We build small FPV drones and sell them, with spares, from a web catalogue to hobby pilots and school clubs. We need a servo tilt mount, so that the pilot can turn the camera in flight.

1. It carries one 12 g micro camera. The body is 19 × 19 mm seen along the tilt axis and 18.6 to 19.4 mm across, with an M2 hole, 2.5 mm deep, in the middle of each side. The lens is up to 12 mm across.
2. It tilts 90° each way from straight ahead, end to end in 0.5 s or less.
3. It runs from the drone's 5 V, 1 A regulator on a 50 Hz servo signal, through a three-way 2.54 mm servo plug.
4. It bolts to a flat 2 mm side plate, parallel to the tilt axis, with two M3 × 6 screws 34 mm apart along that axis. The plate ends 17.5 mm ahead of the screws. Three rubber pegs on it, 5 mm across and 3.5 mm long, stand on corners of a 31.5 mm square, centred on the screws' span: two 17.4 mm behind the screws, one ahead. The opposite side needs the same two threads for accessories.
5. With the camera's body in it, facing ahead, it is at most 65 mm long, 28 mm wide and 50 mm along the tilt axis, loose lead aside. Without the camera it weighs at most 45 g.
6. It survives a 200 g knock with the camera fitted, and a 50 N thumb on its camera end while it lies on a bench.
7. The camera must not slip in its fixing when the servo stalls.
8. It flies in dry weather at 0 to 40 °C and may lie in a parked car at 60 °C.
9. An owner can change the servo with hand tools.
10. We expect to sell 300 a year. Parts and material should cost no more than 12 euros a unit, including any tooling, paid back in the first year.

---

## What the brief means in numbers

The camera's corners sweep a radius of 9.5 × √2 = 13.4 mm. A 200 g knock on 12 g is 0.012 × 200 × 9.81 = 23.5 N, or about 12 N at each of two pivots.

Turning the camera takes little torque. With its centre of mass 3 mm off the axis, a 10 g manoeuvre asks for 0.012 × 98 × 0.003 = 0.0035 N m. The SG90, a common micro servo, stalls at 0.157 N m at 4.8 V. It is chosen for price, 9 g of mass and 180° of travel. The parts must then survive its own stall, 0.177 N m at 6 V.

## Half a turn within 50 mm

| Layout | Result |
|---|---|
| Camera straight on the servo's output | Servo and horn are 31.0 mm high; with a 19.4 mm camera that is 50.4 mm before any frame. Too long |
| Servo beside the camera, crank and pushrod | The lever arm falls to nothing at ±90° |
| Servo beside the camera, equal spur gears | Full 180° at 1:1; costs two gears and some backlash. Chosen |

The servo lies behind the camera with its output end forward. Turned round, it would need centres of 13.4 + 16.55 = 30 mm, and equal gears would be wider than the 28 mm allowed.

Output end forward, the body reaches 6.05 mm ahead of its output. Centres of 21.85 mm leave 2.2 mm between the camera's sweep and the stub of the servo's front tab. A whole tab would stand in the sweep, so it is cut off.

The tilt axis stands 24.8 mm ahead of the airframe screws, 7.3 mm beyond the end of the side plate. A 12 mm lens turned sideways clears that edge by 1.3 mm.

## Printed teeth, borrowed spline

Each gear has 19 teeth of module 1.15 and is 23.8 mm over the tips. The tips stay 0.45 mm inside the mounting plane. The drive gear is 2.5 mm wide and the driven gear 3.2 mm; they overlap by 2.2 mm.

At stall the tooth force is 0.177 / 0.0109 = 16 N. Root stress is 16.2 / (2.2 × 1.15 × 0.31) = 21 MPa, against about 35 MPa for printed PETG. That leaves out the root's notch, repeated stalls and heat, so the teeth need a warm stall test; if they crack, the overlap must grow.

A filament printer can't form the 4.8 mm, 20-tooth spline. The servo's moulded cross horn, trimmed to 14 mm, therefore lies in a slot in the drive gear. Each arm bears about 8 N.

The servo's plastic output shouldn't take the tooth force alone. The drive gear has a greased 6.4 mm journal, which runs in a 6.7 mm bore in the gear plate. That plate also holds the driven gear's bearing, so one print sets the gear centres. With 17 N on 6.4 × 1.5 mm, the journal sees 1.8 MPa.

## A camera that isn't always 19 mm

Each pivot has an 8 × 12 × 3.5 mm ball bearing, which carries far more than the 12 N knock and 17 N tooth load. With two fixed pivots, the camera screws would pull an 18.6 mm camera's bearings toward each other. So the gear's bearing is pressed in and locates, while the disc's bearing slides 1.8 mm in its bore. The gap closes from 19.9 to 18.1 mm. A 0.8 mm slide would span exactly 18.6 to 19.4 mm, and any print scatter would take one end of that range away. Five lengths set the gap: the plates' spacing, the gear's bearing seat, the driven gear, the disc, and the lip that stops the sliding bearing. At an assumed 0.1 mm each they add up to 0.5 mm, which the slide has spare at each end; trial prints must confirm the 0.1 mm. The bearing starts only 0.2 mm inside the outer face, so the lip is still 1 mm thick where the bearing meets it.

The gear grips the camera through a knurled ring of mean radius 5.5 mm. An estimated 180 N in the M2 screw, at a friction of 0.25, holds 180 × 0.25 × 5.5 = 250 N mm, above the 177 N mm of stall. In a crash the camera can slip, which limits the shock on the servo's nylon teeth.

## A frame split through its wall

In a one-piece fork the drive gear couldn't be fitted, since its journal reaches 2.1 mm into the gear plate. The frame is two plates, 30 mm apart. Their shared side wall splits 20 mm above the idler plate. Each half prints on its outer face with its wall upright.

A 1.5 mm dowel across the split keeps the pivots in line. A 20 mm standoff inside the wall and a 30 mm one on the open side tie the halves together.

For a thumb on the nose, the front leg's inner edge stands 12.5 mm behind the load, so the plate bends with 50 × 12.5 = 625 N mm. The leg stands on one side only, so the plate also twists, and this needs a test.

## Materials and processes

Mould tools at an assumed 5,000 euros would add 17 euros a unit over 300 units, so the cost aim settles printing. PLA softens near 60 °C; PETG does so near 80 °C, and gives under load from about 70 °C. The frame prints, part-filled, weigh about 12 g; in solid aluminium they would weigh about 40 g and break the mass limit.

| Piece | Material | Process and what it asks |
|---|---|---|
| Idler plate | PETG | Filament printed, outer face down; dowel hole and screw pilot cleared |
| Gear plate | PETG | Filament printed, spoked face down; dowel hole cleared |
| Drive gear | PETG | Filament printed on its journal, support under the teeth |
| Driven gear | PETG | Filament printed on its knurl, support under the boss and teeth; screw hole cleared |
| Idler disc | PETG | Filament printed on its camera face |
| Servo, horn, bearings, standoffs, inserts, dowel, screws | as supplied | Bought |

Printed bores vary too much for plain press fits. The tight seats have room all round and narrow ribs that crush by 0.1 mm.

## Leads

The servo's lead is wound round the frame for packing. Before a camera is fitted it is unwound, laid flat on the idler plate about 4 mm under the camera, and tied to the long standoff. The camera's own cable leaves on the open side in a slack loop tied there too.

## Assembly and service

1. Melt the inserts in. Put the disc through the idler plate and press its bearing on from outside.
2. Fit the short standoff and dowel, then the servo and its tab screw, then the long standoff.
3. Centre the servo; fit horn, drive gear and centre screw.
4. Press the other bearing into the gear plate, then the driven gear into it. Openings beside the hub let an anvil back the inner ring.
5. Lower the gear plate into mesh and fit its two screws.

To change the servo, free the mount from the airframe, unscrew the camera and cut the lead's tie. Then take off the gear plate, the drive gear and the tab screw, and lift the servo out. The new one needs its front tab and horn trimmed.

## Check against the brief

| Need | Verdict |
|---|---|
| 1. Camera | To be tested: the gap spans 18.1 to 19.9 mm, with 0.5 mm spare at each end for print scatter; M2 × 6 screws enter the camera 2.1 mm |
| 2. ±90° | Frame clears the body by 0.56 mm; servo travel to be tested |
| 2. 0.5 s | To be tested; 180 / 600 = 0.3 s at free speed |
| 3. Supply and plug | Met: 0.7 A stalled, of 1 A; the servo takes 5 V and a 50 Hz signal through a three-way 2.54 mm plug |
| 4. Airframe | Sizes met, the inserts' hold to be tested: 34 mm pitch on both sides, three 5 mm holes 4 mm deep for 3.5 mm pegs, whose rubber gives if a hole prints small; the screws reach 6 − 2 = 4 mm into 4 mm inserts |
| 5. Size | Met: 58.4 × 24.7 × 44.2 mm over teeth, inserts and screw head, within 65 × 28 × 50 mm |
| 5. Mass | To be tested: 40 g is an estimate with part-filled prints; solid ones would take it past 45 g |
| 6. Knock and thumb | To be tested |
| 7. No slip at stall | To be tested; 0.25 against 0.177 N m, less after creep |
| 8. Heat | To be tested, mainly the crush fits at 60 °C |
| 9. Servo change | To be tested: driver, hex key and cutters do it, but the pocket's ribs are already crushed and grip a new servo less |
| 10. Cost | Not costed; mould-free printing, a stock servo and catalogue fittings serve it, but parts and material must be priced against 12 euros before release |

## Trade-offs and open points

- The open gears' 0.25 mm backlash lets the camera rock 0.25 / 10.9 rad = 1.3°, and journal play adds to it.
- Only 0.75 mm of plastic surrounds the open side's inserts, and 0.85 mm lies between the airframe's upper insert and the drive gear's window. On the gear plate, a thicker swelling would come closer than 0.6 mm to the drive gear. This isn't settled: pull-out and tightening must be tested, and if the plastic splits, slimmer inserts are needed.
- Along the axis, only the press fits of the driven gear and its bearing keep the camera from drifting toward the idler plate. If they slip, the disc's collar stops it within 1.3 mm, or 1.8 mm at the worst print scatter. Their hold in a 200 g knock along the axis, after heat, is still open; if it falls short, both fits need adhesive or a retaining clip.
- There is no brake, outer stop, seal or cable clip. The controller limits the travel; its end points must be set before the camera is fitted, since a few degrees past 90° the lens can meet the side plate.

design.py (build123d, millimetres) builds the pieces and their assembly, and ends with product, the parts list, where each made piece names the folder of its shop programs. Its other words: bodies: what moves as one, the first standing still; joins: how the copies of a body hold; joints: a tree, each at 0 in the pose drawn; stops: copies that meet at the end of a range; couples: gears, screws, belts and cables; cables: drawn only; order: each copy with the way it comes from, and how far; show: about six seconds of the product at work; stands: false if it is held, hung or bolted down; mounted: what a wall, door or bench holds; yearly: how many are made in a year; spec: the ratings, loads, sizes and flows of such a product; drives: what moves each axis; tools: tool points with their payload. Part 1 of 2:

FILE: design.py
"""Servo tilt mount for a 19 mm FPV camera, lying on its idler plate. The tilt axis is z."""
from math import acos, cos, degrees, pi, radians, sin, tan

from build123d import *


# Fork
WIDTH = 23.5
SIDE = WIDTH / 2
REAR = -41
IDLER_T = 6.5
GAP = 30
PLATE_T = 6
PLATE_Z = IDLER_T + GAP
HEIGHT = PLATE_Z + PLATE_T
REAR_CHAMFER = 1.8
LEAD_IN = 0.3

# Lightening pockets in the outer faces
SPOKES = 12
SPOKE_W = 1
HUB_R = 3.7
RIM_R = 10.8
POCKET_DEPTH = 4.4
SHALLOW_DEPTH = 2.2  # over a seat
SEAT_WALL = 1.6  # between a seat and the deep pockets
POCKET_CORNER = 0.5
TRUSS = [
    [(-18, -10.8), (-8.5, -10.8), (-13.5, -1.4)],
    [(-20, 9.5), (-19.5, -9.5), (-14.5, 0)],
    [(-27.4, -4.6), (-21, -4.6), (-21, 4.6), (-27.4, 4.6)],
    [(-28.5, -8.5), (-28.5, 8.5), (-33.2, 0)],
]

# Tight fits work as printed: the bore has room all round, and only narrow round ribs touch, which crush
RIB_D, RIB_TIP = 1.2, 0.8
CRUSH = 0.1  # on each rib
RIB_ROOM = 0.2  # between the ribs

# Pivots: ball bearing MR128ZZ, 8 x 12 x 3.5. The gear's is pressed in; the disc's slides in its bore
BEARING_BORE, BEARING_D, BEARING_W = 8, 12, 3.5
RING_D, BEARING_EDGE = 9, 0.15
SEAT_DEPTH = 3
RELIEF_D, RELIEF_DEPTH = 10.8, 0.4
PIVOT_RIBS = 8
PIVOT_GAP = 1
SLIDING_PLAY = 0.3  # on the diameter of a printed bore
FLOAT = 1.8  # the disc's way toward the gear: 0.8 for the camera's width, and 0.5 at each end for print scatter
IDLER_BEARING_Z, COLLAR_D = 0.2, 12.6
ACCESS_D = 5  # passes the camera's M2 screw with its washer
M2_CLEAR = 2.2

# Camera: 19 mm micro FPV size, with one M2 hole a side. It is held by two M2 x 6 screws, packed loose, with
# ISO 7092 washers and thread lock. The disc's screw draws the disc up to a camera of any width from 18.6 to 19.4.
CAMERA_W = 19
CAMERA_PLAY = FLOAT / 2
SWEEP_R = 14  # clears the corners of its square body
DISC_D, DISC_T = 14, 3.7
DISC_TOP = IDLER_T + PIVOT_GAP + DISC_T
CAMERA_TOP = DISC_TOP + CAMERA_W + CAMERA_PLAY
CAMERA_GRIP = 3.6  # under either washer, which leaves 2.1 of thread in the camera
# The gear grips the camera with a knurled ring. At 180 N in the screw it holds 0.25 N m: more than the servo's stall,
# while a crash slips it and spares the nylon gears
CAMERA_SEAT_D, KNURLS, KNURL_L, KNURL_W, KNURL_H = 12.5, 18, 1.5, 0.9, 0.4
TILT = 90
LENS_X = 12  # the tool point

# Open gear pair
PRESSURE_ANGLE = 20
ADDENDUM, DEDENDUM = 0.9, 1.15  # stub teeth, in modules
MODULE = 1.15
TEETH = 19  # on each gear
BACKLASH = 0.25
ROOT_FILLET = 0.3
CENTRES = MODULE * TEETH
TIP_D = 23.8  # of both gears; the contact ratio is 1.34
DRIVEN_W = 3.2
DRIVEN_TOP = PLATE_Z - PIVOT_GAP
DRIVEN_BODY = DRIVEN_TOP - CAMERA_TOP
DRIVE_W = 2.5
DRIVE_ANGLE = 2.5
GEAR_ROOM = 0.4
# The drive gear's greased journal runs in the gear plate, which takes the tooth force and sets the centres
DRIVE_HUB_D, DRIVE_HUB_H = 10.4, 1.5
JOURNAL_D, JOURNAL_L = 6.4, 2.6
HORN_HEAD_ROOM = 4.2

# SG90 servo, about its output axis, heights from its underside
SERVO_L, SERVO_W, SERVO_H = 22.6, 12.1, 22.5
SERVO_X = -CENTRES
SERVO_Z = 3.5  # sunk in the idler plate
SERVO_FRONT = SERVO_W / 2
SERVO_BACK = SERVO_FRONT - SERVO_L
SERVO_MID = SERVO_FRONT - SERVO_L / 2
SERVO_PLAY, FLOOR_GAP = 0.3, 0.2
SERVO_RIBS_X, SERVO_RIBS_Y = 17, 7.5  # between the ribs that grip its foot
CASE_WALL, CASE_CORNER = 0.7, 1
SEAM_Z, DECK_Z, DECK_T = 4.6, 16.2, 1
TAB_L, TAB_T, TAB_STUB = 4.7, 2.4, 0.2
TAB_HOLE_X, TAB_HOLE_D, TAB_SLOT = SERVO_BACK - 2.4, 2.1, 1.1
CROWN_Z, CROWN_D, PIN_CROWN_D = 26.9, 11.8, 5.4
SPLINE_D, SPLINE_ROOT_D, SPLINE_TEETH = 4.8, 4.4, 20  # micro servo spline, 20 teeth
SPLINE_Z, SPLINE_TOP = 27.1, 29.9
PILOT_D, PILOT_DEPTH = 1.6, 5  # for the output's screw
TAPPING_D, OUTPUT_SCREW, TAB_SCREW = 2, 7, 8
LABEL_L, LABEL_H, LABEL_T = 18, 11.4, 0.1

# The servo's moulded cross horn, with its arms cut short, lies in the drive gear
HORN_HUB_D, HORN_H, HORN_SOCKET, HORN_PRESS = 6.9, 3.8, 2.7, 0.06
HORN_SPAN, HORN_ARM_W, HORN_ARM_T = 14, 4, 1.4
HORN_HOLE_D, HORN_HOLE_R, HORN_RIB_R = 1, 5, 5.8
DRIVE_TOP = SERVO_Z + SPLINE_TOP - HORN_SOCKET + HORN_H

# Inside the servo's clear case
SHAFT_D, SHAFT_PLAY = 1.2, 0.06
TRAIN_BACKLASH, TRAIN_SHIFT = 0.04, 0.35
# Module, pinion teeth, wheel teeth, and the heights of the wheel's underside and top
TRAIN = [(0.2, 9, 47, 16.5, 17.7), (0.25, 10, 38, 18.1, 19.6), (0.3, 8, 32, 20, 21.5), (0.4, 7, 23, 22.3, 25.9)]
PIN_X = -TRAIN[3][0] * (TRAIN[3][1] + TRAIN[3][2]) / 2
MOTOR_X = PIN_X - TRAIN[0][0] * (TRAIN[0][1] + TRAIN[0][2]) / 2
PIN_Z, PIN_TOP = 13.5, 26.6
MOTOR_D, MOTOR_FLATS, MOTOR_Z, MOTOR_SHAFT_D, MOTOR_NOSE_D = 10, 8, 3.8, 1, 3.6
POT_W, POT_Z, POT_LEG_X, POT_LEG_PITCH = 8.6, 11.4, -3.6, 2.5
BOARD_L, BOARD_W, BOARD_T, BOARD_Z = 20, 8, 0.8, 2.4
CASE_SCREW_D, CASE_SCREW_L, CASE_POST_D = 1, 20, 2
CASE_SCREWS = [(SERVO_FRONT - 1.2, SERVO_W / 2 - 1.2), (SERVO_BACK + 1.2, 1.2 - SERVO_W / 2)]
CASE_HEAD_D, CASE_HEAD_H = 1.6, 0.6

# Wall, split between the two plates
WALL_Y = SERVO_W / 2 + SERVO_PLAY
WALL_FRONT, LEG_FRONT = -9, -9.6
SPLIT_Z = 26.5
STEP_L, STEP_H, STEP_PLAY = 1, 1.4, 0.2  # the seam steps down at the rear
WINDOW_REAR, WINDOW_FRONT, WINDOW_TOP, WINDOW_BEVEL = -30.5, -15.5, 35, 0.8
LEG_FILLET = 2
BACK_T = SERVO_X + SERVO_BACK - SERVO_PLAY - REAR  # the back wall, behind the servo
BACK_SLOPE = 45
BACK_FOOT_Z = 24.3  # of the gear plate's part, just over the tab's screw
POST_W, POST_PILOT_D, POST_PILOT_DEPTH = 4.8, 1.7, 7  # under the servo's rear tab
POST_X, POST_Z = SERVO_X + TAB_HOLE_X, SERVO_Z + DECK_Z
TAB_SEAT_Y = -5.5
# Dowel ISO 2338 across the split, which keeps the two pivots in line
DOWEL_D, DOWEL_L, DOWEL_AT = 1.5, 6, (-12, 10)
DOWEL_HOLE_D, DOWEL_IN_WALL, DOWEL_IN_LEG = 1.55, 3, 3.6

# Standoffs and their screws
HEX_AF, HEX_PLAY = 4.5, 0.3
OPEN_X, OPEN_Y = -35.5, -8.8
CLOSED_X, CLOSED_Y = -36.4, 9.2
STANDOFFS = [(CLOSED_X, CLOSED_Y), (OPEN_X, OPEN_Y)]
OPEN_TURN = 30  # a flat faces the servo, 0.4 clear of its label
SHORT_L, SHORT_Z = 20, 8.9
TAPPED = 9
SLIT_W = 2.2
M3, M3_PITCH, M3_CLEAR = 3, 0.5, 3.4
HEAD_D, HEAD_H, HEAD_ROOM = 5.7, 1.65, 6.2  # ISO 7380 M3
TOP_SINK = 1.2
BOTTOM_SINK = 1.9
SHORT_SCREW, LONG_SCREW = 12, 20

# Airframe faces: M3 heat-set inserts, and three holes on a square in the wall side.
# The airframe's screws go 4.5 into the inserts at most: M3 x 6 through a 2 mm plate.
INSERT_X, INSERT_Z, INSERT_PITCH = -24.8, 4.5, 34
INSERT_ZS = [INSERT_Z, INSERT_Z + INSERT_PITCH]
INSERT_D, INSERT_BODY_D, INSERT_L, INSERT_COLLAR, INSERT_KNURLS = 5.3, 4.8, 4, 1, 18
INSERT_PROUD = 0.2  # of the rim round it
INSERT_HOLE_DEPTH = 5
SWELL_R, SWELL_L = 3.4, 6
# The inserts, the lower ear and the rim of the front hole end in one plane, outside screw heads and teeth
PAD_H = 0.6
PAD_Y = SIDE + PAD_H
SQUARE = 31.5
SQUARE_X, SQUARE_Z = -42.2, 5.8
SQUARE_HOLE_D, SQUARE_RIM_R = 5, 3.8
SQUARE_HOLE_DEPTH = 4
EAR_R, EAR_Y, EAR_CORNER = 3.8, 6.7, 3
LOWER_EAR_W, LOWER_EAR_H, LOWER_EAR_CORNER = 8.6, 9.6, 2.5
GUSSET_R = 4.5

# Lead and its JR servo plug, three sockets at 2.54
WIRE_D = 1.3
WIRE_Z = BOARD_Z + BOARD_T + WIRE_D / 2
PLUG_L, PLUG_W, PLUG_T, PLUG_PITCH = 14, 7.8, 2.6, 2.54
SOCKET_W, SOCKET_FROM, SOCKET_TO = 1.7, 2, 13
LATCH_FROM, LATCH_TO, LATCH_WINDOW, LATCH_SLIT = 4.3, 8.2, 1.9, 0.25
PLUG_AT = Location((-27.4, -11.6, 10.9), (55, 8, -148))

UP = (Align.CENTER, Align.CENTER, Align.MIN)
DOWN = (Align.CENTER, Align.CENTER, Align.MAX)


def polar(r, angle):
    return r * cos(radians(angle)), r * sin(radians(angle))


def level(z):
    return Plane.XY.offset(z)


def side(y):
    """A plane for sketches in x and z, which extrude toward -y."""
    return Plane.XZ.offset(-y)


def involute_gear(module, teeth, backlash, shift=0.0):
    """A spur gear with a tooth on +x. Each gear of a pair gives half of the backlash."""
    alpha = radians(PRESSURE_ANGLE)
    pitch = module * teeth / 2
    base = pitch * cos(alpha)
    root = pitch - module * (DEDENDUM - shift)
    tip = pitch + module * (ADDENDUM + min(shift, shift / 2))
    thickness = module * (pi / 2 + 2 * shift * tan(alpha)) - backlash / 2

    def half(r):
        roll = acos(min(base / r, 1))
        return degrees(thickness / 2 / pitch + tan(alpha) - alpha - tan(roll) + roll)

    start = max(base, root)
    flank = [start, (start + tip) / 2, tip]
    step = 360 / teeth
    with BuildSketch() as gear:
        with BuildLine():
            for k in range(teeth):
                a = k * step
                for way in (-1, 1):
                    ThreePointArc(*[polar(r, a + way * half(r)) for r in flank])
                    if root < base:
                        Line(polar(root, a + way * half(root)), polar(base, a + way * half(base)))
                ThreePointArc(polar(tip, a - half(tip)), polar(tip, a), polar(tip, a + half(tip)))
                ThreePointArc(polar(root, a + half(root)), polar(root, a + step / 2), polar(root, a + step - half(root)))
        make_face()
    return gear.sketch


def open_gear():
    """The teeth of the two printed gears, with their roots rounded."""
    root = MODULE * (TEETH / 2 - DEDENDUM)
    with BuildSketch() as gear:
        add(involute_gear(MODULE, TEETH, BACKLASH))
        fillet(gear.vertices().filter_by(lambda v: Vector(v).length < root + 0.1), ROOT_FILLET)
        Circle(TIP_D / 2, mode=Mode.INTERSECT)
    return gear.sketch


def serration(outer_d, root_d, teeth):
    """A spline or straight knurl, with flat crests and roots."""
    step = 360 / teeth
    corners = [(root_d, -0.4), (outer_d, -0.15), (outer_d, 0.15), (root_d, 0.4)]
    with BuildSketch() as star:
        Polygon(*[polar(d / 2, (k + at) * step) for k in range(teeth) for d, at in corners], align=None)
    return star.sketch


def plate_outline():
    with BuildSketch() as outline:
        Rectangle(-REAR, WIDTH, align=(Align.MAX, Align.CENTER))
        Circle(SIDE)
    return outline.sketch


def wheel_pockets(inner_r, outer_r=RIM_R):
    """The gaps between the spokes of a nose, from one radius out to another; at the rim their corners are round."""
    with BuildSketch() as wheel:
        Circle(outer_r)
        Circle(inner_r, mode=Mode.SUBTRACT)
        with PolarLocations(SIDE / 2, SPOKES):
            Rectangle(SIDE, SPOKE_W, mode=Mode.SUBTRACT)
        if outer_r == RIM_R:
            fillet(wheel.vertices().filter_by(lambda v: Vector(v).length > RIM_R - 0.1), POCKET_CORNER)
    return wheel.sketch


def truss_pockets(shapes):
    with BuildSketch() as truss:
        for corners in shapes:
            Polygon(*corners, align=None)
        fillet(truss.vertices(), POCKET_CORNER)
    return truss.sketch


def servo_room():
    with BuildSketch() as room:
        with Locations((SERVO_X + SERVO_MID, 0)):
            RectangleRounded(SERVO_L + 2 * SERVO_PLAY, 2 * WALL_Y, CASE_CORNER)
    return room.sketch


def standoff_pocket():
    """The short standoff's hexagon, open through both faces of the wall."""
    with BuildSketch() as pocket:
        with Locations((CLOSED_X, CLOSED_Y)):
            RegularPolygon((HEX_AF + HEX_PLAY) / 2, 6, major_radius=False, rotation=30)
            Rectangle(SLIT_W, 2 * (CLOSED_Y - WALL_Y))
    return pocket.sketch


def cut_standoff_pocket(mouth, depth):
    """From the height of its mouth, up or down, with a lead-in on its front and rear flats."""
    extrude(level(mouth) * standoff_pocket(), amount=depth, mode=Mode.SUBTRACT)
    with Locations((CLOSED_X, CLOSED_Y, mouth)):
        with GridLocations(HEX_AF + HEX_PLAY, 0, 2, 1):
            Box(2 * LEAD_IN, HEX_AF / 2, 2 * LEAD_IN, rotation=(0, 45, 0), mode=Mode.SUBTRACT)


def add_ribs(places, length):
    """Crush ribs that run along the z of their places, and end in a lead-in."""
    with Locations(*places):
        Cylinder(RIB_D / 2, length - RIB_TIP, align=UP)
        with Locations((0, 0, length)):
            Cone(RIB_D / 2, RIB_D / 8, RIB_TIP, align=DOWN)


def cut_bore(face, d, depth):
    """With a lead-in at its mouth."""
    with Locations(face):
        Cylinder(d / 2, depth, align=DOWN, mode=Mode.SUBTRACT)
        Cone(d / 2, d / 2 + LEAD_IN, LEAD_IN, align=DOWN, mode=Mode.SUBTRACT)


def cut_bearing_seat(face):
    """Ribbed seat for the outer ring, relief for the inner ring, and the way to the camera screw."""
    cut_bore(face, BEARING_D + 2 * RIB_ROOM, SEAT_DEPTH)
    with Locations(face):
        Cylinder(RELIEF_D / 2, SEAT_DEPTH + RELIEF_DEPTH, align=DOWN, mode=Mode.SUBTRACT)
        Cylinder(ACCESS_D / 2, PLATE_T, align=DOWN, mode=Mode.SUBTRACT)
    rib_r = (BEARING_D + RIB_D) / 2 - CRUSH
    add_ribs([face * Pos(*polar(rib_r, k * 360 / PIVOT_RIBS), -SEAT_DEPTH) for k in range(PIVOT_RIBS)], SEAT_DEPTH - LEAD_IN)


def cut_floating_bore():
    """The disc's bearing slides in it from outside, as far as a sloping lip."""
    bore_d = BEARING_D + SLIDING_PLAY
    lip_z = IDLER_BEARING_Z + BEARING_W + FLOAT - BEARING_EDGE - SLIDING_PLAY / 2
    cut_bore(Location((0, 0, 0), (180, 0, 0)), bore_d, lip_z)
    with Locations((0, 0, lip_z)):
        Cone(bore_d / 2, RELIEF_D / 2, (bore_d - RELIEF_D) / 2, align=UP, mode=Mode.SUBTRACT)
    Cylinder(RELIEF_D / 2, IDLER_T, align=UP, mode=Mode.SUBTRACT)


def long_edges(z):
    """The two insert places of a plate, each with its z pointing out of the plate."""
    return [Location((INSERT_X, way * SIDE, z), (-90 * way, 0, 0)) for way in (-1, 1)]


def add_insert_seats(z):
    """A swelling along the open side's insert, a raised rim round each, and their holes."""
    rim_h = PAD_H - INSERT_PROUD
    with Locations(long_edges(z)[0]):
        Cylinder(SWELL_R, SWELL_L, align=DOWN)
    with Locations(*long_edges(z)):
        Cone(SWELL_R, SWELL_R - rim_h, rim_h, align=UP)
        with Locations((0, 0, PAD_H)):
            Cylinder(INSERT_BODY_D / 2, INSERT_HOLE_DEPTH, align=DOWN, mode=Mode.SUBTRACT)
            Cylinder(INSERT_D / 2, INSERT_COLLAR, align=DOWN, mode=Mode.SUBTRACT)


def cut_dowel_hole(mouth, depth):
    with Locations(mouth):
        CounterSinkHole(DOWEL_HOLE_D / 2, DOWEL_HOLE_D / 2 + LEAD_IN, depth, counter_sink_angle=90)


def add_journal(face, shoulder):
    """A shoulder that touches only the inner ring, and the ribbed journal that is pressed into it."""
    core_r = BEARING_BORE / 2 - RIB_ROOM
    with Locations(face):
        Cylinder(RING_D / 2, shoulder, align=UP)
        Cylinder(core_r, shoulder + BEARING_W - LEAD_IN, align=UP)
        with Locations((0, 0, shoulder + BEARING_W)):
            Cone(core_r, core_r - LEAD_IN, LEAD_IN, align=DOWN)
    rib_r = (BEARING_BORE - RIB_D) / 2 + CRUSH
    add_ribs([face * Pos(*polar(rib_r, k * 360 / PIVOT_RIBS), shoulder) for k in range(PIVOT_RIBS)], BEARING_W - LEAD_IN)


def cut_camera_screw_hole(seat):
    """From the face that meets the camera: the screw's hole, and the well in which its washer sits."""
    with Locations(seat):
        Cylinder(M2_CLEAR / 2, CAMERA_GRIP, align=DOWN, mode=Mode.SUBTRACT)
        with Locations((0, 0, -CAMERA_GRIP)):
            Cylinder(ACCESS_D / 2, GAP, align=DOWN, mode=Mode.SUBTRACT)


def make_idler_plate():
    floor = SERVO_Z - FLOOR_GAP
    slope_top = IDLER_T + (SIDE + TAB_SEAT_Y) * tan(radians(BACK_SLOPE))
    with BuildPart() as plate:
        extrude(plate_outline(), amount=IDLER_T)
        chamfer(plate.edges().group_by(Axis.Z)[0].sort_by(Axis.X)[0], REAR_CHAMFER)
        # Pocket for the SG90 body, 22.6 x 12.1, with its lead-in; the tab sets the servo's height
        extrude(level(floor) * servo_room(), amount=IDLER_T, mode=Mode.SUBTRACT)
        chamfer(plate.faces().sort_by(Axis.Z)[-1].inner_wires()[0].edges(), LEAD_IN)
        # Lower part of the wall, scooped for the camera's sweep
        with BuildSketch(level(SERVO_Z)):
            with Locations((REAR, WALL_Y)):
                Rectangle(WALL_FRONT - REAR, SIDE - WALL_Y, align=Align.MIN)
            Circle(SWEEP_R, mode=Mode.SUBTRACT)
        extrude(amount=SPLIT_Z - SERVO_Z)
        with Locations((REAR, SIDE, SPLIT_Z)):
            Box(2 * (STEP_L + STEP_PLAY), WIDTH, 2 * (STEP_H + STEP_PLAY), mode=Mode.SUBTRACT)
        # Gusset round the front hole of the square
        with BuildSketch(side(SIDE)):
            with Locations((SQUARE_X + SQUARE, SQUARE_Z)):
                Circle(GUSSET_R)
                Rectangle(GUSSET_R, GUSSET_R, align=(Align.MAX, Align.MIN))
        extrude(amount=SIDE - WALL_Y)
        # Back wall under the servo's rear tab, sloping down to the open side
        with BuildSketch(Plane.YZ.offset(REAR)):
            Polygon((-SIDE, SERVO_Z), (WALL_Y, SERVO_Z), (WALL_Y, POST_Z), (TAB_SEAT_Y, POST_Z), (TAB_SEAT_Y, slope_top),
                    (-SIDE, IDLER_T), align=None)
        extrude(amount=BACK_T)
        # Post for the tab's screw
        with BuildSketch():
            with Locations((POST_X, 0)):
                Circle(POST_W / 2)
                Rectangle(POST_W, WALL_Y, align=(Align.CENTER, Align.MIN))
        extrude(amount=POST_Z)
        with Locations((POST_X, 0, POST_Z)):
            CounterSinkHole(POST_PILOT_D / 2, POST_PILOT_D / 2 + LEAD_IN, POST_PILOT_DEPTH, counter_sink_angle=90)
        # Lower ear, and the rim of the front hole: the pads behind and ahead of the airframe's screws
        with BuildSketch(side(PAD_Y)):
            with Locations((SQUARE_X, 0)):
                RectangleRounded(LOWER_EAR_W, LOWER_EAR_H, LOWER_EAR_CORNER, align=(Align.CENTER, Align.MIN))
        extrude(amount=PAD_Y - WALL_Y)
        pads = [Location((x, PAD_Y, SQUARE_Z), (-90, 0, 0)) for x in (SQUARE_X, SQUARE_X + SQUARE)]
        with Locations(pads[1]):
            Cone(SQUARE_RIM_R, SQUARE_RIM_R - PAD_H, PAD_H, align=DOWN)
        with Locations(*pads):
            Cylinder(SQUARE_HOLE_D / 2, SQUARE_HOLE_DEPTH, align=DOWN, mode=Mode.SUBTRACT)
        add_insert_seats(INSERT_ZS[0])
        extrude(level(floor) * servo_room(), amount=SPLIT_Z, mode=Mode.SUBTRACT)
        # Two ribs on each side of the pocket grip the servo's foot
        rib_out = RIB_D / 2 - CRUSH
        corners = [(SERVO_RIBS_X / 2, SERVO_W / 2 + rib_out), (SERVO_L / 2 + rib_out, SERVO_RIBS_Y / 2)]
        add_ribs([Pos(SERVO_X + SERVO_MID + i * x, k * y, floor) for x, y in corners for i in (-1, 1) for k in (-1, 1)],
                 IDLER_T - LEAD_IN - floor)
        cut_standoff_pocket(SPLIT_Z, SHORT_Z - SPLIT_Z)
        cut_dowel_hole(Location((*DOWEL_AT, SPLIT_Z)), DOWEL_IN_WALL)
        # The screws of both standoffs are sunk, so that the plate lies flat
        # The open side's recess breaks through the edge as the wall side's does, since so thin a skin doesn't print
        with Locations(*[Location((x, y, 0), (180, 0, 0)) for x, y in STANDOFFS]):
            CounterBoreHole(M3_CLEAR / 2, HEAD_ROOM / 2, BOTTOM_SINK, SHORT_Z)
        cut_floating_bore()
        # The outer face has the gear plate's spokes and first pocket
        extrude(wheel_pockets(BEARING_D / 2 + SEAT_WALL), amount=SHALLOW_DEPTH, mode=Mode.SUBTRACT)
        extrude(truss_pockets(TRUSS[:1]), amount=SHALLOW_DEPTH, mode=Mode.SUBTRACT)
    return plate.part


def make_gear_plate():
    """Its inner face is z = 0."""
    leg_h = PLATE_Z - SPLIT_Z
    lintel = PLATE_Z - WINDOW_TOP
    insert_z = INSERT_ZS[1] - PLATE_Z
    ear_z = SQUARE_Z + SQUARE - PLATE_Z
    with BuildPart() as plate:
        extrude(plate_outline(), amount=PLATE_T)
        chamfer(plate.edges().group_by(Axis.Z)[-1].sort_by(Axis.X)[0], REAR_CHAMFER)
        # Upper part of the wall: two legs, with the drive gear's window between them
        with BuildSketch(side(SIDE)):
            with Locations((REAR, -leg_h)):
                Rectangle(LEG_FRONT + LEG_FILLET - REAR, leg_h, align=Align.MIN)
                Rectangle(STEP_L, STEP_H, align=(Align.MIN, Align.MAX))
            with Locations((LEG_FRONT, 0)):
                RectangleRounded(4 * LEG_FILLET, 2 * leg_h, LEG_FILLET, align=(Align.MIN, Align.MAX), mode=Mode.SUBTRACT)
            with Locations((WINDOW_REAR, -leg_h)):
                Rectangle(WINDOW_FRONT - WINDOW_REAR, leg_h - lintel, align=Align.MIN, mode=Mode.SUBTRACT)
        extrude(amount=SIDE - WALL_Y)
        with BuildSketch(level(-leg_h)):
            with Locations((WINDOW_REAR, SIDE), (WINDOW_FRONT, SIDE)):
                RegularPolygon(WINDOW_BEVEL, 4)
        extrude(amount=leg_h - lintel, mode=Mode.SUBTRACT)
        # Upper part of the back wall; its foot drops in behind the servo
        with BuildSketch(Plane.YZ.offset(REAR)):
            with Locations((-POST_W / 2, 0)):
                Rectangle(WALL_Y + POST_W / 2, leg_h, align=(Align.MIN, Align.MAX))
                Rectangle(WALL_Y + POST_W / 2 - LEAD_IN, PLATE_Z - BACK_FOOT_Z, align=(Align.MIN, Align.MAX))
        extrude(amount=BACK_T)
        # The legs are scooped round the drive gear and the camera's sweep
        with Locations((SERVO_X, 0, -lintel)):
            Cylinder(TIP_D / 2 + GEAR_ROOM, leg_h, align=DOWN, mode=Mode.SUBTRACT)
        Cylinder(SWEEP_R, leg_h, align=DOWN, mode=Mode.SUBTRACT)
        cut_standoff_pocket(-leg_h, SHORT_Z + SHORT_L - SPLIT_Z)
        cut_dowel_hole(Location((*DOWEL_AT, -leg_h), (180, 0, 0)), DOWEL_IN_LEG)
        # Upper ear
        with BuildSketch(side(SIDE)) as ear:
            with Locations((SQUARE_X, ear_z)):
                Circle(EAR_R)
                Rectangle(2 * EAR_R, PLATE_T - ear_z, align=(Align.CENTER, Align.MIN))
                Rectangle(EAR_R, EAR_R, align=(Align.MIN, Align.MAX))
            fillet(ear.vertices().group_by(Axis.Y)[-1].sort_by(Axis.X)[0], EAR_CORNER)
        extrude(amount=SIDE - EAR_Y)
        with Locations(Location((SQUARE_X, SIDE, ear_z), (-90, 0, 0))):
            Cylinder(SQUARE_HOLE_D / 2, SQUARE_HOLE_DEPTH, align=DOWN, mode=Mode.SUBTRACT)
        add_insert_seats(insert_z)
        # Standoff screws; the wall side's is half sunk
        with Locations((OPEN_X, OPEN_Y, PLATE_T)):
            Hole(M3_CLEAR / 2)
        with Locations((CLOSED_X, CLOSED_Y, PLATE_T)):
            CounterBoreHole(M3_CLEAR / 2, HEAD_ROOM / 2, TOP_SINK)
        cut_bearing_seat(Location((0, 0, 0), (180, 0, 0)))
        cut_bore(Location((SERVO_X, 0, 0), (180, 0, 0)), JOURNAL_D + SLIDING_PLAY, JOURNAL_L)
        # Spoked wheel and truss; the wheel's pockets and the triangles step down outside the two seats
        outer = level(PLATE_T)
        with BuildSketch(outer):
            add(wheel_pockets(HUB_R))
            add(truss_pockets(TRUSS))
        extrude(amount=-SHALLOW_DEPTH, mode=Mode.SUBTRACT)
        with BuildSketch(outer):
            add(wheel_pockets(BEARING_D / 2 + SEAT_WALL))
            add(truss_pockets([corners for corners in TRUSS if len(corners) == 3]))
            with Locations((SERVO_X, 0)):
                Circle(JOURNAL_D / 2 + SEAT_WALL, mode=Mode.SUBTRACT)
        extrude(amount=-POCKET_DEPTH, mode=Mode.SUBTRACT)
        # Next to the hub they go through, so that a pronged anvil backs the inner ring when the gear is pressed in
        extrude(outer * wheel_pockets(HUB_R, RELIEF_D / 2), amount=-PLATE_T, mode=Mode.SUBTRACT)
    return plate.part


def horn_outline(room=0):
    with BuildSketch() as outline:
        Rectangle(2 * HORN_SPAN, HORN_ARM_W + 2 * room)
        Rectangle(HORN_ARM_W + 2 * room, 2 * HORN_SPAN)
        Circle(HORN_SPAN / 2 + room, mode=Mode.INTERSECT)
        Circle(HORN_HUB_D / 2 + room)
    return outline.sketch


def make_drive_gear():
    """The teeth's face toward the gear plate is z = 0."""
    rib_y = (HORN_ARM_W + RIB_D) / 2 - CRUSH
    with BuildPart() as gear:
        extrude(open_gear(), amount=-DRIVE_W)
        # Cross slot for the SG90 horn, with a rib on each flank of each arm
        extrude(horn_outline(RIB_ROOM), amount=-DRIVE_W, mode=Mode.SUBTRACT)
        add_ribs([Rot(Z=90 * k) * Pos(HORN_RIB_R, way * rib_y) * Rot(X=180) for k in range(4) for way in (-1, 1)], DRIVE_W)
        # The output's screw clamps the hub on the horn, and lies inside the journal
        Cylinder(DRIVE_HUB_D / 2, DRIVE_HUB_H, align=UP)
        Cylinder(JOURNAL_D / 2, DRIVE_HUB_H + JOURNAL_L, align=UP)
        chamfer(gear.edges().sort_by(Axis.Z)[-1], LEAD_IN)
        with Locations((0, 0, DRIVE_HUB_H + JOURNAL_L)):
            CounterBoreHole(M2_CLEAR / 2, HORN_HEAD_ROOM / 2, JOURNAL_L)
    return gear.part


def make_driven_gear():
    """The face toward the gear plate is z = 0."""
    seat = Location((0, 0, -DRIVEN_BODY), (180, 0, 0))
    with BuildPart() as gear:
        extrude(open_gear(), amount=-DRIVEN_W)
        # Only the knurl on the rim of this boss touches the camera
        Cylinder(CAMERA_SEAT_D / 2, DRIVEN_BODY - KNURL_H, align=DOWN)
        with BuildSketch(Plane(seat)):
            with PolarLocations(CAMERA_SEAT_D / 2, KNURLS):
                Rectangle(2 * KNURL_L, KNURL_W)
            Circle(CAMERA_SEAT_D / 2, mode=Mode.INTERSECT)
        extrude(amount=-KNURL_H)
        add_journal(Location(), PIVOT_GAP + SEAT_DEPTH - BEARING_W)
        cut_camera_screw_hole(seat)
    return gear.part


def make_idler_disc():
    """The face toward the camera is z = 0."""
    with BuildPart() as disc:
        Cylinder(DISC_D / 2, DISC_T, align=DOWN)
        # It rests on this collar until a camera's screw lifts it
        Cylinder(COLLAR_D / 2, DISC_T + PIVOT_GAP, align=DOWN)
        add_journal(Location((0, 0, IDLER_T - DISC_TOP), (180, 0, 0)), IDLER_T - IDLER_BEARING_Z - BEARING_W)
        cut_camera_screw_hole(Location())
    return disc.part


# Bought fittings

def make_standoff(length=GAP):
    with BuildPart() as standoff:
        with BuildSketch():
            RegularPolygon(HEX_AF / 2, 6, major_radius=False, rotation=30)
        extrude(amount=length)
        # The corners are turned off at both ends
        with BuildSketch(Plane.XZ):
            for z, way in ((0, 1), (length, -1)):
                Polygon((HEX_AF / 2 - 0.05, z), (HEX_AF, z), (HEX_AF, z + way * HEX_AF / 3), align=None)
        revolve(axis=Axis.Z, mode=Mode.SUBTRACT)
        with Locations((0, 0, 0), (0, 0, length - TAPPED)):
            Cylinder(M3 / 2, TAPPED, align=UP, mode=Mode.SUBTRACT)
    return standoff.part


def make_short_standoff():
    return make_standoff(SHORT_L)


def make_insert():
    """The knurl behind the collar is melted into the plate, and drawn at its root"""
    with BuildPart() as insert:
        extrude(serration(INSERT_D, INSERT_D - 0.4, INSERT_KNURLS), amount=-INSERT_COLLAR)
        Cylinder(INSERT_BODY_D / 2, INSERT_L, align=DOWN)
        CounterSinkHole(M3 / 2, M3 / 2 + 0.2, counter_sink_angle=90)
    return insert.part


def make_dowel():
    with BuildPart() as dowel:
        Cylinder(DOWEL_D / 2, DOWEL_L, align=UP)
        chamfer(dowel.edges().filter_by(GeomType.CIRCLE), DOWEL_D / 10)
    return dowel.part


def make_button_screw(length=SHORT_SCREW):
    with BuildPart() as screw:
        with BuildSketch(Plane.XZ):
            with BuildLine():
                Polyline((1.3, HEAD_H), (0, HEAD_H), (0, -length), (M3 / 2 - 0.35, -length), (M3 / 2, 0.35 - length),
                         (M3 / 2, 0), (HEAD_D / 2, 0), (HEAD_D / 2, 0.35))
                RadiusArc((HEAD_D / 2, 0.35), (1.3, HEAD_H), -3)
            make_face()
        revolve(axis=Axis.Z)
        with BuildSketch(level(HEAD_H)):
            RegularPolygon(1, 6, major_radius=False)
        extrude(amount=-1.1, mode=Mode.SUBTRACT)
    return screw.part


def make_long_screw():
    return make_button_screw(LONG_SCREW)


def make_tapping_screw(length=OUTPUT_SCREW):
    d, head_d, head_h, point = TAPPING_D, 3.8, 1.6, 1.6
    with BuildPart() as screw:
        Cylinder(head_d / 2, head_h, align=UP)
        fillet(screw.edges().sort_by(Axis.Z)[-1], 0.7)
        Cylinder(d / 2, length - point, align=DOWN)
        with Locations((0, 0, -length)):
            Cone(0.2, d / 2, point, align=UP)
        with Locations((0, 0, head_h)):
            for angle in (0, 90):
                Box(2, 0.5, 1, rotation=(0, 0, angle), align=DOWN, mode=Mode.SUBTRACT)
    return screw.part


def make_tab_screw():
    return make_tapping_screw(TAB_SCREW)


def make_inner_ring():
    with BuildPart() as ring:
        Cylinder(RING_D / 2, BEARING_W, align=UP)
        Hole(BEARING_BORE / 2)
        chamfer(ring.edges().filter_by(GeomType.CIRCLE).group_by(SortBy.RADIUS)[0], BEARING_EDGE)
    return ring.part


def make_outer_ring():
    """Its balls, cage and two shields are drawn as one with it"""
    with BuildPart() as ring:
        Cylinder(BEARING_D / 2, BEARING_W, align=UP)
        chamfer(ring.edges().filter_by(GeomType.CIRCLE), BEARING_EDGE)
        with Locations((0, 0, 0), (0, 0, BEARING_W)):
            Cylinder(RELIEF_D / 2, 0.3, mode=Mode.SUBTRACT)
        Hole(RING_D / 2 + 0.03)
    return ring.part


# The bought servo, whose parts show through its case

def case_outline():
    with BuildSketch() as outline:
        with Locations((SERVO_MID, 0)):
            RectangleRounded(SERVO_L, SERVO_W, CASE_CORNER)
    return outline.sketch


def case_room():
    with BuildSketch() as room:
        with Locations((SERVO_MID, 0)):
            RectangleRounded(SERVO_L - 2 * CASE_WALL, SERVO_W - 2 * CASE_WALL, CASE_CORNER / 2)
        with Locations(*CASE_SCREWS):
            Circle(CASE_POST_D / 2, mode=Mode.SUBTRACT)
    return room.sketch


def motor_outline():
    with BuildSketch() as outline:
        with Locations((MOTOR_X, 0)):
            Circle(MOTOR_D / 2)
            Rectangle(MOTOR_FLATS, MOTOR_D, mode=Mode.INTERSECT)
    return outline.sketch


def cut_case_screw_holes():
    with Locations(*CASE_SCREWS):
        Cylinder(CASE_SCREW_D / 2, CASE_HEAD_H + CASE_SCREW_L + 1, align=UP, mode=Mode.SUBTRACT)


def make_servo_bottom():
    with BuildPart() as cover:
        extrude(case_outline(), amount=SEAM_Z)
        extrude(level(CASE_WALL) * case_room(), amount=SEAM_Z, mode=Mode.SUBTRACT)
        # Way out for the lead
        with Locations((SERVO_FRONT, 0, WIRE_Z - WIRE_D / 2 - 0.1)):
            Box(3 * CASE_WALL, 3 * WIRE_D + 0.4, SEAM_Z, align=UP, mode=Mode.SUBTRACT)
        cut_case_screw_holes()
        with Locations(*CASE_SCREWS):
            Cylinder(CASE_HEAD_D / 2 + 0.05, CASE_HEAD_H, align=UP, mode=Mode.SUBTRACT)
    return cover.part


def make_servo_case():
    ceiling = DECK_Z - DECK_T
    with BuildPart() as case:
        extrude(level(SEAM_Z) * case_outline(), amount=DECK_Z - SEAM_Z)
        extrude(level(SEAM_Z) * case_room(), amount=ceiling - SEAM_Z, mode=Mode.SUBTRACT)
        # Web between motor and potentiometer, which carries the gear pin
        with Locations((PIN_X, 0, ceiling)):
            Box(2 * (PIN_X - MOTOR_X) - MOTOR_FLATS, SERVO_W - CASE_WALL, ceiling - POT_Z, align=DOWN)
        with Locations((PIN_X, 0, DECK_Z)):
            Cylinder(1.2, TRAIN[0][3] - DECK_Z - SHAFT_PLAY, align=UP)
        with Locations((0, 0, DECK_Z)):
            Cylinder(1, TRAIN[1][3] - DECK_Z - SHAFT_PLAY, align=UP)
            Hole((SHAFT_D + SHAFT_PLAY) / 2)
        with Locations((PIN_X, 0, PIN_Z)):
            Cylinder(SHAFT_D / 2, PIN_TOP, align=UP, mode=Mode.SUBTRACT)
        with Locations((MOTOR_X, 0, ceiling)):
            Cylinder(MOTOR_NOSE_D / 2, DECK_T, align=UP, mode=Mode.SUBTRACT)
        cut_case_screw_holes()
    return case.part


def make_servo_top():
    """The front tab is cut off, to clear the camera."""
    with BuildPart() as cover:
        extrude(level(DECK_Z) * case_outline(), amount=SERVO_H - DECK_Z)
        with BuildSketch(level(DECK_Z)):
            with Locations((SERVO_BACK + CASE_CORNER, 0)):
                RectangleRounded(TAB_L + CASE_CORNER, SERVO_W, 0.3, align=(Align.MAX, Align.CENTER))
            with Locations((SERVO_FRONT, 0)):
                Rectangle(2 * TAB_STUB, SERVO_W - 2 * CASE_CORNER)
            with Locations((TAB_HOLE_X, 0)):
                Circle(TAB_HOLE_D / 2, mode=Mode.SUBTRACT)
                Rectangle(TAB_L, TAB_SLOT, align=(Align.MAX, Align.CENTER), mode=Mode.SUBTRACT)
        extrude(amount=TAB_T)
        with BuildSketch(level(SERVO_H)):
            Circle(CROWN_D / 2)
            with Locations((PIN_X, 0)):
                Circle(PIN_CROWN_D / 2)
        extrude(amount=CROWN_Z - SERVO_H)
        extrude(level(DECK_Z) * case_room(), amount=SERVO_H - CASE_WALL - DECK_Z, mode=Mode.SUBTRACT)
        with BuildSketch(level(DECK_Z)):
            Circle(CROWN_D / 2 - CASE_WALL)
            with Locations((PIN_X, 0)):
                Circle(PIN_CROWN_D / 2 - CASE_WALL)
        extrude(amount=TRAIN[3][4] + SHAFT_PLAY - DECK_Z, mode=Mode.SUBTRACT)
        Cylinder((SPLINE_D + SHAFT_PLAY) / 2, CROWN_Z, align=UP, mode=Mode.SUBTRACT)
        with Locations((PIN_X, 0)):
            Cylinder(SHAFT_D / 2, PIN_TOP, align=UP, mode=Mode.SUBTRACT)
        cut_case_screw_holes()
    return cover.part


def make_servo_screw():
    with BuildPart() as screw:
        Cylinder(CASE_HEAD_D / 2, CASE_HEAD_H, align=UP)
        Cylinder(CASE_SCREW_D / 2, CASE_HEAD_H + CASE_SCREW_L, align=UP)
        Box(CASE_HEAD_D, 0.25, CASE_HEAD_H / 2, align=UP, mode=Mode.SUBTRACT)
    return screw.part


def make_servo_label():
    with BuildPart() as label:
        with BuildSketch(side(-SERVO_W / 2)):
            with Locations((SERVO_MID, DECK_Z)):
                Rectangle(LABEL_L, LABEL_H, align=(Align.CENTER, Align.MAX))
        extrude(amount=LABEL_T)
    return label.part


def make_servo_motor():
    ceiling = DECK_Z - DECK_T
    with BuildPart() as motor:
        extrude(level(MOTOR_Z) * motor_outline(), amount=ceiling - MOTOR_Z)
        with Locations((MOTOR_X, 0, ceiling)):
            Cylinder(MOTOR_NOSE_D / 2, DECK_T, align=UP)
        # Two tabs, soldered to the board
        with Locations(*[(MOTOR_X, way * 3.2, MOTOR_Z) for way in (-1, 1)]):
            Box(1.5, 0.4, MOTOR_Z - BOARD_Z - BOARD_T, align=DOWN)
        with Locations((MOTOR_X, 0, MOTOR_Z + 1)):
            Cylinder((MOTOR_SHAFT_D + SHAFT_PLAY) / 2, DECK_Z, align=UP, mode=Mode.SUBTRACT)
    return motor.part


def pinion(stage):
    module, teeth = TRAIN[stage][:2]
    return involute_gear(module, teeth, TRAIN_BACKLASH, TRAIN_SHIFT)


def wheel(stage):
    """With a gap on -x, or on +x if it stands behind its pinion's axis."""
    module, _, teeth = TRAIN[stage][:3]
    gap = (0 if stage == 2 else 180) + 180 / teeth
    return involute_gear(module, teeth, TRAIN_BACKLASH, -TRAIN_SHIFT).rotate(Axis.Z, gap)


def make_servo_rotor():
    """The motor's shaft with its pinion."""
    with BuildPart() as rotor:
        extrude(level(DECK_Z + SHAFT_PLAY) * pinion(0), amount=TRAIN[0][4] + 0.2 - DECK_Z)
        with Locations((0, 0, MOTOR_Z + 1 + SHAFT_PLAY)):
            Cylinder(MOTOR_SHAFT_D / 2, DECK_Z - MOTOR_Z, align=UP)
    return rotor.part


def compound_gear(stage, pinion_top):
    """The wheel of one stage with the next stage's pinion on it."""
    low, high = TRAIN[stage][3:]
    with BuildPart() as gear:
        extrude(level(low) * wheel(stage), amount=high - low)
        extrude(level(high) * pinion(stage + 1), amount=pinion_top - high)
        with Locations((0, 0, pinion_top)):
            Hole((SHAFT_D + SHAFT_PLAY) / 2)
    return gear.part


def make_servo_first_gear():
    return compound_gear(0, TRAIN[2][3] - SHAFT_PLAY)


def make_servo_second_gear():
    return compound_gear(1, TRAIN[3][3] - SHAFT_PLAY)


def make_servo_third_gear():
    return compound_gear(2, TRAIN[3][4])


def make_servo_output():
    low, high = TRAIN[3][3:]
    with BuildPart() as output:
        extrude(level(low) * wheel(3), amount=high - low)
        with Locations((0, 0, high)):
            Cylinder(SPLINE_D / 2, SPLINE_Z - high, align=UP)
        extrude(level(SPLINE_Z) * serration(SPLINE_D, SPLINE_ROOT_D, SPLINE_TEETH), amount=SPLINE_TOP - SPLINE_Z)
        # Stem that carries the second gear and turns the potentiometer
        with Locations((0, 0, POT_Z)):
            Cylinder(SHAFT_D / 2, low - POT_Z, align=UP)
        with Locations((0, 0, SPLINE_TOP)):
            Hole(PILOT_D / 2, PILOT_DEPTH)
    return output.part


def make_servo_horn():
    """Its outer face is z = 0. The four arms are drawn alike, and without the recess for the screw's head"""
    with BuildPart() as horn:
        extrude(horn_outline(), amount=-HORN_ARM_T)
        Cylinder(HORN_HUB_D / 2, HORN_H, align=DOWN)
        # Moulded socket for the 4.8 mm, 20-tooth servo spline
        socket = serration(SPLINE_D - HORN_PRESS, SPLINE_ROOT_D - HORN_PRESS, SPLINE_TEETH).rotate(Axis.Z, -DRIVE_ANGLE)
        extrude(level(-HORN_H) * socket, amount=HORN_SOCKET, mode=Mode.SUBTRACT)
        Hole(M2_CLEAR / 2)
        with PolarLocations(HORN_HOLE_R, 4):
            Hole(HORN_HOLE_D / 2)
    return horn.part


def make_servo_pin():
    with BuildPart() as pin:
        Cylinder(SHAFT_D / 2, PIN_TOP - PIN_Z, align=UP)
    return pin.part


def make_servo_potentiometer():
    board_top = BOARD_Z + BOARD_T
    with BuildPart() as pot:
        with BuildSketch(level(POT_Z)) as body:
            Rectangle(POT_W, POT_W)
            chamfer(body.vertices().group_by(Axis.X)[-1], 2)
        extrude(amount=DECK_Z - DECK_T - POT_Z)
        with Locations((0, 0, POT_Z)):
            Hole((SHAFT_D + SHAFT_PLAY) / 2)
        # Three legs, soldered to the board
        with Locations((POT_LEG_X, 0, board_top)):
            with GridLocations(0, POT_LEG_PITCH, 1, 3):
                Box(0.4, 0.8, POT_Z - board_top, align=UP)
    return pot.part


def make_servo_board():
    with BuildPart() as board:
        with BuildSketch(level(BOARD_Z)) as outline:
            with Locations((SERVO_MID, 0)):
                Rectangle(BOARD_L, BOARD_W)
            chamfer(outline.vertices(), 1)
        extrude(amount=BOARD_T)
        # Controller with its bridge in SOP-8, and chip capacitors and resistors, on the underside
        with Locations((0, 0, BOARD_Z)):
            Box(4.9, 3.9, 1.4, align=DOWN)
            with GridLocations(1.27, 4.9, 4, 2):
                Box(0.4, 1, 0.7, align=DOWN)
        with Locations((PIN_X, 0, BOARD_Z)):
            with GridLocations(2.4, 2.4, 2, 3):
                Box(1.6, 0.8, 0.6, align=DOWN)
    return board.part


def make_plug():
    """The wires enter at x = 0; the latches face +z."""
    with BuildPart() as plug:
        Box(PLUG_L, PLUG_W, PLUG_T, align=(Align.MIN, Align.CENTER, Align.CENTER))
        # Two bevels key it in its socket
        chamfer(plug.edges().filter_by(Axis.X).group_by(Axis.Z)[0], 0.4)
        with GridLocations(0, PLUG_PITCH, 1, 3):
            Box(2 * SOCKET_TO, SOCKET_W, SOCKET_W, mode=Mode.SUBTRACT)
            Box(2 * PLUG_L, 1, 1, mode=Mode.SUBTRACT)
            with Locations((LATCH_TO + LATCH_WINDOW / 2, 0)):
                Box(LATCH_WINDOW, SOCKET_W, PLUG_T, align=UP, mode=Mode.SUBTRACT)
            with Locations(*[((LATCH_FROM + LATCH_TO) / 2, way * (SOCKET_W - LATCH_SLIT) / 2) for way in (-1, 1)]):
                Box(LATCH_TO - LATCH_FROM, LATCH_SLIT, PLUG_T, align=UP, mode=Mode.SUBTRACT)
    return plug.part


def make_contact():
    with BuildPart() as contact:
        with BuildSketch(Plane.YZ.offset(SOCKET_FROM)):
            Rectangle(SOCKET_W, SOCKET_W)
            Rectangle(0.64, 0.64, mode=Mode.SUBTRACT)
        extrude(amount=SOCKET_TO - SOCKET_FROM)
        # Lug behind the latch
        with Locations((LATCH_TO + LATCH_WINDOW / 2, 0, SOCKET_W / 2)):
            Box(1.3, 1.3, 0.3, align=UP)
    return contact.part


# The lead's middle line as packed, wound twice round the frame and tucked under its first turn:
# x, y, z, and how far the ribbon is twisted from upright.
LEAD = [
    (SERVO_X + 3, 0, SERVO_Z + WIRE_Z, 90), (SERVO_X + SERVO_FRONT, 0, SERVO_Z + WIRE_Z, 90),
    (-11.5, -1.6, 9.2, 65), (-10.8, -5.4, 12.2, 20), (-14.1, -10, 13.6, 0), (-20.5, -12.6, 14.8, 0), (-28, -14, 15.6, 0),
    (-35, -13, 15.4, 0), (-40.8, -8.2, 13.4, 0), (-44.6, -1.2, 11.8, 0), (-44.4, 6.5, 11.8, 0), (-42, 11.9, 11.9, 0),
    (-36.5, 13.4, 11, 0), (-26, 12.5, 9.8, 0), (-14.5, 13.6, 10.6, 0), (-8.6, 12.5, 12.6, 0), (-6, 7.5, 14.4, 0),
    (-7.2, 1, 16, 0), (-9.8, -4.6, 17.6, 0), (-14, -9, 18.6, 0), (-20.5, -12, 19.2, 0), (-28, -13.4, 19.6, 0),
    (-35, -13, 19.4, 0), (-42, -9.4, 17.8, 0), (-46.4, -3, 16.4, 0), (-45.6, 5.5, 15.8, 0), (-42, 12, 15.8, 0),
    (-36.8, 13.2, 15.2, 0), (-26, 12.5, 14, 0), (-14.6, 14.2, 15.1, 0), (-8.9, 12.6, 16.9, 0), (-7, 7.4, 18.4, 0),
    (-10.2, 0.5, 17.6, 0), (-14.7, -6.3, 15.6, 0), (-19.7, -8.1, 14, 0),
]


def wire(place):
    """The way of one wire: place 1 is the upper one, 0 the middle one, -1 the lower one."""
    middle = [Vector(row[:3]) for row in LEAD] + [PLUG_AT.position]
    way = []
    for k, row in enumerate(LEAD):
        ahead = Vector(1, 0, 0)  # as it leaves the servo
        if k > 1:
            ahead = ((middle[k + 1] - middle[k]).normalized() + (middle[k] - middle[k - 1]).normalized()).normalized()
        left = Vector(0, 0, 1).cross(ahead).normalized()
        across = ahead.cross(left) * cos(radians(row[3])) + left * sin(radians(row[3]))
        way.append((middle[k] + across * place * WIRE_D, ahead))
    for x in (0, SOCKET_FROM):
        way.append(((PLUG_AT * Pos(x, -place * PLUG_PITCH)).position, PLUG_AT.x_axis.direction))
    return [["frame", [round(v, 2) for v in at], [round(v, 2) for v in ahead]] for at, ahead in way]

SERVO_AT = Location((SERVO_X, 0, SERVO_Z))
DRIVEN_ANGLE = 180 + 180 / TEETH - DRIVE_ANGLE
BEARING_ZS = [IDLER_BEARING_Z, PLATE_Z + SEAT_DEPTH - BEARING_W]

if __name__ == "__main__":
    insert, button_screw, inner_ring, outer_ring = make_insert(), make_button_screw(), make_inner_ring(), make_outer_ring()
    case_screw, contact = make_servo_screw(), make_contact()
    assembly = Compound(children=[
        Location((0, 0, 0)) * make_idler_plate(),  # Idler plate-1
        Location((0, 0, PLATE_Z)) * make_gear_plate(),  # Gear plate-1
        Location((SERVO_X, 0, DRIVE_TOP), (0, 0, DRIVE_ANGLE)) * make_drive_gear(),  # Drive gear-1
        Location((0, 0, DRIVEN_TOP), (0, 0, DRIVEN_ANGLE)) * make_driven_gear(),  # Driven gear-1
        Location((0, 0, DISC_TOP)) * make_idler_disc(),  # Idler disc-1
        *[Location((0, 0, z)) * outer_ring for z in BEARING_ZS],  # Outer ring
        *[Location((0, 0, z)) * inner_ring for z in BEARING_ZS],  # Inner ring
        *[place * Pos(Z=PAD_H) * insert for z in INSERT_ZS for place in long_edges(z)],  # Insert
        Location((OPEN_X, OPEN_Y, IDLER_T), (0, 0, OPEN_TURN)) * make_standoff(),  # Standoff-1
        Location((CLOSED_X, CLOSED_Y, SHORT_Z)) * make_short_standoff(),  # Short standoff-1
        Location((*DOWEL_AT, SPLIT_Z - DOWEL_IN_WALL)) * make_dowel(),  # Dowel-1
        Location((CLOSED_X, CLOSED_Y, BOTTOM_SINK), (180, 0, 0)) * button_screw,  # Button screw-1
        Location((OPEN_X, OPEN_Y, HEIGHT)) * button_screw,  # Button screw-2
        Location((OPEN_X, OPEN_Y, BOTTOM_SINK), (180, 0, 0)) * button_screw,  # Button screw-3
        Location((CLOSED_X, CLOSED_Y, HEIGHT - TOP_SINK)) * make_long_screw(),  # Long screw-1
        SERVO_AT * Pos(TAB_HOLE_X, 0, DECK_Z + TAB_T) * make_tab_screw(),  # Tab screw-1
        Location((SERVO_X, 0, DRIVE_TOP + DRIVE_HUB_H)) * make_tapping_screw(),  # Tapping screw-1
        Location((SERVO_X, 0, DRIVE_TOP), (0, 0, DRIVE_ANGLE)) * make_servo_horn(),  # Servo horn-1
        SERVO_AT * make_servo_case(),  # Servo case-1
        SERVO_AT * make_servo_top(),  # Servo top-1
        SERVO_AT * make_servo_bottom(),  # Servo bottom-1
        *[SERVO_AT * Pos(x, y) * case_screw for x, y in CASE_SCREWS],  # Servo screw
        SERVO_AT * make_servo_label(),  # Servo label-1
        SERVO_AT * make_servo_motor(),  # Servo motor-1
        SERVO_AT * make_servo_potentiometer(),  # Servo potentiometer-1
        SERVO_AT * make_servo_board(),  # Servo board-1
        SERVO_AT * Pos(PIN_X, 0, PIN_Z) * make_servo_pin(),  # Servo pin-1
        SERVO_AT * Pos(MOTOR_X, 0) * make_servo_rotor(),  # Servo rotor-1
        SERVO_AT * Pos(PIN_X, 0) * make_servo_first_gear(),  # Servo first gear-1
        SERVO_AT * make_servo_second_gear(),  # Servo second gear-1
        SERVO_AT * Pos(PIN_X, 0) * make_servo_third_gear(),  # Servo third gear-1
        SERVO_AT * make_servo_output(),  # Servo output-1
        PLUG_AT * make_plug(),  # Plug-1
        *[PLUG_AT * Pos(0, k * PLUG_PITCH) * contact for k in (-1, 0, 1)],  # Contact
    ])

PRINTED = {"material": "PETG", "finish": "black plastic"}
SERVO = "SG90 micro servo 4.8-6 V, 0.16 N m, with nylon gearbox"
BEARING = "ball bearing MR128ZZ 8x12x3.5"
PLUG = "JR plug, 3-way 2.54 mm, on the 5 V supply and signal lead, 3 A"
CLEAR_BLUE = {"bought": SERVO, "material": "PC", "finish": "#0c34d2 clear plastic"}
NYLON = {"bought": SERVO, "material": "PA6", "finish": "white plastic"}
SERVO_PARTS = ["Servo case-1", "Servo top-1", "Servo bottom-1", "Servo screw-1", "Servo screw-2", "Servo label-1",
               "Servo motor-1", "Servo potentiometer-1", "Servo board-1", "Servo pin-1", "Servo rotor-1",
               "Servo first gear-1", "Servo second gear-1", "Servo third gear-1", "Servo output-1"]
ABOVE, BELOW = [0, 0, 1], [0, 0, -1]


def m3(start, end):
    return {"male": False, "d": M3, "pitch": M3_PITCH, "from": [0, 0, start], "to": [0, 0, end]}


def hinge(name, x, z, **more):
    return {"name": name, "type": "hinge", "on": "frame", "moves": name, "at": [x, 0, z], "axis": [0, 0, 1], **more}


def mesh(stage, follows, drive, between):
    """A stage of the servo's train, reckoned from the output back to the motor."""
    return {"follows": follows, "drive": drive, "ratio": -TRAIN[stage][2] / TRAIN[stage][1], "between": between}


product = {
    "name": "FPV camera servo tilt mount",
    "yearly": 300,
    "pieces": {
        "Idler plate": {"folder": "idler_plate", **PRINTED},
        "Gear plate": {"folder": "gear_plate", **PRINTED},
        "Drive gear": {"folder": "drive_gear", **PRINTED},
        "Driven gear": {"folder": "driven_gear", **PRINTED},
        "Idler disc": {"folder": "idler_disc", **PRINTED},
        "Outer ring": {"bought": BEARING, "material": "bearing steel 100Cr6", "finish": "steel", "grams": 0.8},
        "Inner ring": {"bought": BEARING, "material": "bearing steel 100Cr6", "finish": "steel", "grams": 0.35},
        "Insert": {"bought": "knurled brass heat-set insert M3 x 4 x 5.3", "material": "brass C360", "finish": "brass",
                   "grams": 0.4, "threads": [m3(0, -INSERT_L)]},
        "Standoff": {"bought": "brass hexagon standoff M3 x 30, female-female", "material": "brass C360", "finish": "brass",
                     "grams": 3.7, "threads": [m3(0, TAPPED), m3(GAP, GAP - TAPPED)]},
        "Short standoff": {"bought": "brass hexagon standoff M3 x 20, female-female", "material": "brass C360", "finish": "brass",
                           "grams": 2.2, "threads": [m3(0, TAPPED), m3(SHORT_L, SHORT_L - TAPPED)]},
        "Dowel": {"bought": f"ISO2338 {DOWEL_D}x{DOWEL_L}"},
        "Button screw": {"bought": f"ISO7380 M3x{SHORT_SCREW} with nylon patch", "finish": "blackened steel"},
        "Long screw": {"bought": f"ISO7380 M3x{LONG_SCREW} with nylon patch", "finish": "blackened steel"},
        "Tab screw": {"bought": f"TAPPING {TAPPING_D}x{TAB_SCREW}"},
        "Tapping screw": {"bought": f"TAPPING {TAPPING_D}x{OUTPUT_SCREW}"},
        "Servo case": {**CLEAR_BLUE, "grams": 1.1},
        "Servo top": {**CLEAR_BLUE, "grams": 0.9},
        "Servo bottom": {**CLEAR_BLUE, "grams": 0.45},
        "Servo screw": {"bought": SERVO, "material": "mild steel S235", "finish": "steel", "grams": 0.12},
        "Servo label": {"bought": SERVO, "material": "PET", "finish": "black plastic", "grams": 0.03},
        "Servo motor": {"bought": SERVO, "material": "steel DC01", "finish": "zinc steel", "grams": 4.3},
        "Servo potentiometer": {"bought": SERVO, "material": "PA6", "finish": "light grey plastic", "grams": 0.6},
        "Servo board": {"bought": SERVO, "material": "FR4", "finish": "green plastic", "grams": 0.45},
        "Servo pin": {"bought": SERVO, "material": "steel C45", "finish": "steel", "grams": 0.12},
        "Servo rotor": {"bought": SERVO, "material": "steel C45", "finish": "steel", "grams": 0.1},
        "Servo first gear": {**NYLON, "grams": 0.1},
        "Servo second gear": {**NYLON, "grams": 0.12},
        "Servo third gear": {**NYLON, "grams": 0.14},
        "Servo output": {**NYLON, "grams": 0.35},
        "Servo horn": {"bought": "SG90 cross horn, 20 teeth, arms cut to 14 mm", "material": "PA6", "finish": "black plastic",
                       "grams": 0.2},
        "Plug": {"bought": PLUG, "material": "PA6", "finish": "black plastic", "grams": 0.25},
        "Contact": {"bought": PLUG, "material": "phosphor bronze", "finish": "tin", "grams": 0.07},
    },
    "bodies": {
        "frame": ["Idler plate-1"],
        "tilt": ["Driven gear-1", "Inner ring-2"],
        "float": ["Outer ring-1"],
        "idler": ["Idler disc-1", "Inner ring-1"],
        "servo output": ["Servo output-1", "Servo horn-1", "Drive gear-1", "Tapping screw-1"],
        "third gear": ["Servo third gear-1"],
        "second gear": ["Servo second gear-1"],
        "first gear": ["Servo first gear-1"],
        "rotor": ["Servo rotor-1"],
    },
    "joins": [
        # The inserts are melted in with a hot tip, not pressed cold
        ["Insert-1", "Idler plate-1", "press"], ["Insert-2", "Idler plate-1", "press"],
        ["Insert-3", "Gear plate-1", "press"], ["Insert-4", "Gear plate-1", "press"],
        ["Servo bottom-1", "Idler plate-1", "press"], ["Outer ring-2", "Gear plate-1", "press"],
        ["Idler disc-1", "Inner ring-1", "press"], ["Driven gear-1", "Inner ring-2", "press"],
        ["Servo horn-1", "Servo output-1", "press"], ["Drive gear-1", "Servo horn-1", "press"],
    ],
    "joints": [
        hinge("tilt", 0, PLATE_Z, range=[-TILT, TILT]),
        {"name": "float", "type": "slide", "on": "frame", "moves": "float", "at": [0, 0, IDLER_BEARING_Z], "axis": [0, 0, 1],
         "range": [0, FLOAT]},
        hinge("idler", 0, IDLER_T, on="float"),  # free until a camera ties it to the driven gear
        hinge("servo output", SERVO_X, SERVO_Z + CROWN_Z),
        hinge("third gear", SERVO_X + PIN_X, SERVO_Z + TRAIN[2][4]),
        hinge("second gear", SERVO_X, SERVO_Z + TRAIN[1][4]),
        hinge("first gear", SERVO_X + PIN_X, SERVO_Z + TRAIN[0][4]),
        hinge("rotor", SERVO_X + MOTOR_X, SERVO_Z + DECK_Z),
    ],
    "stops": [
        {"joint": "float", "at": 0, "between": ["Idler disc-1", "Idler plate-1"]},
        {"joint": "float", "at": FLOAT, "between": ["Outer ring-1", "Idler plate-1"]},
    ],
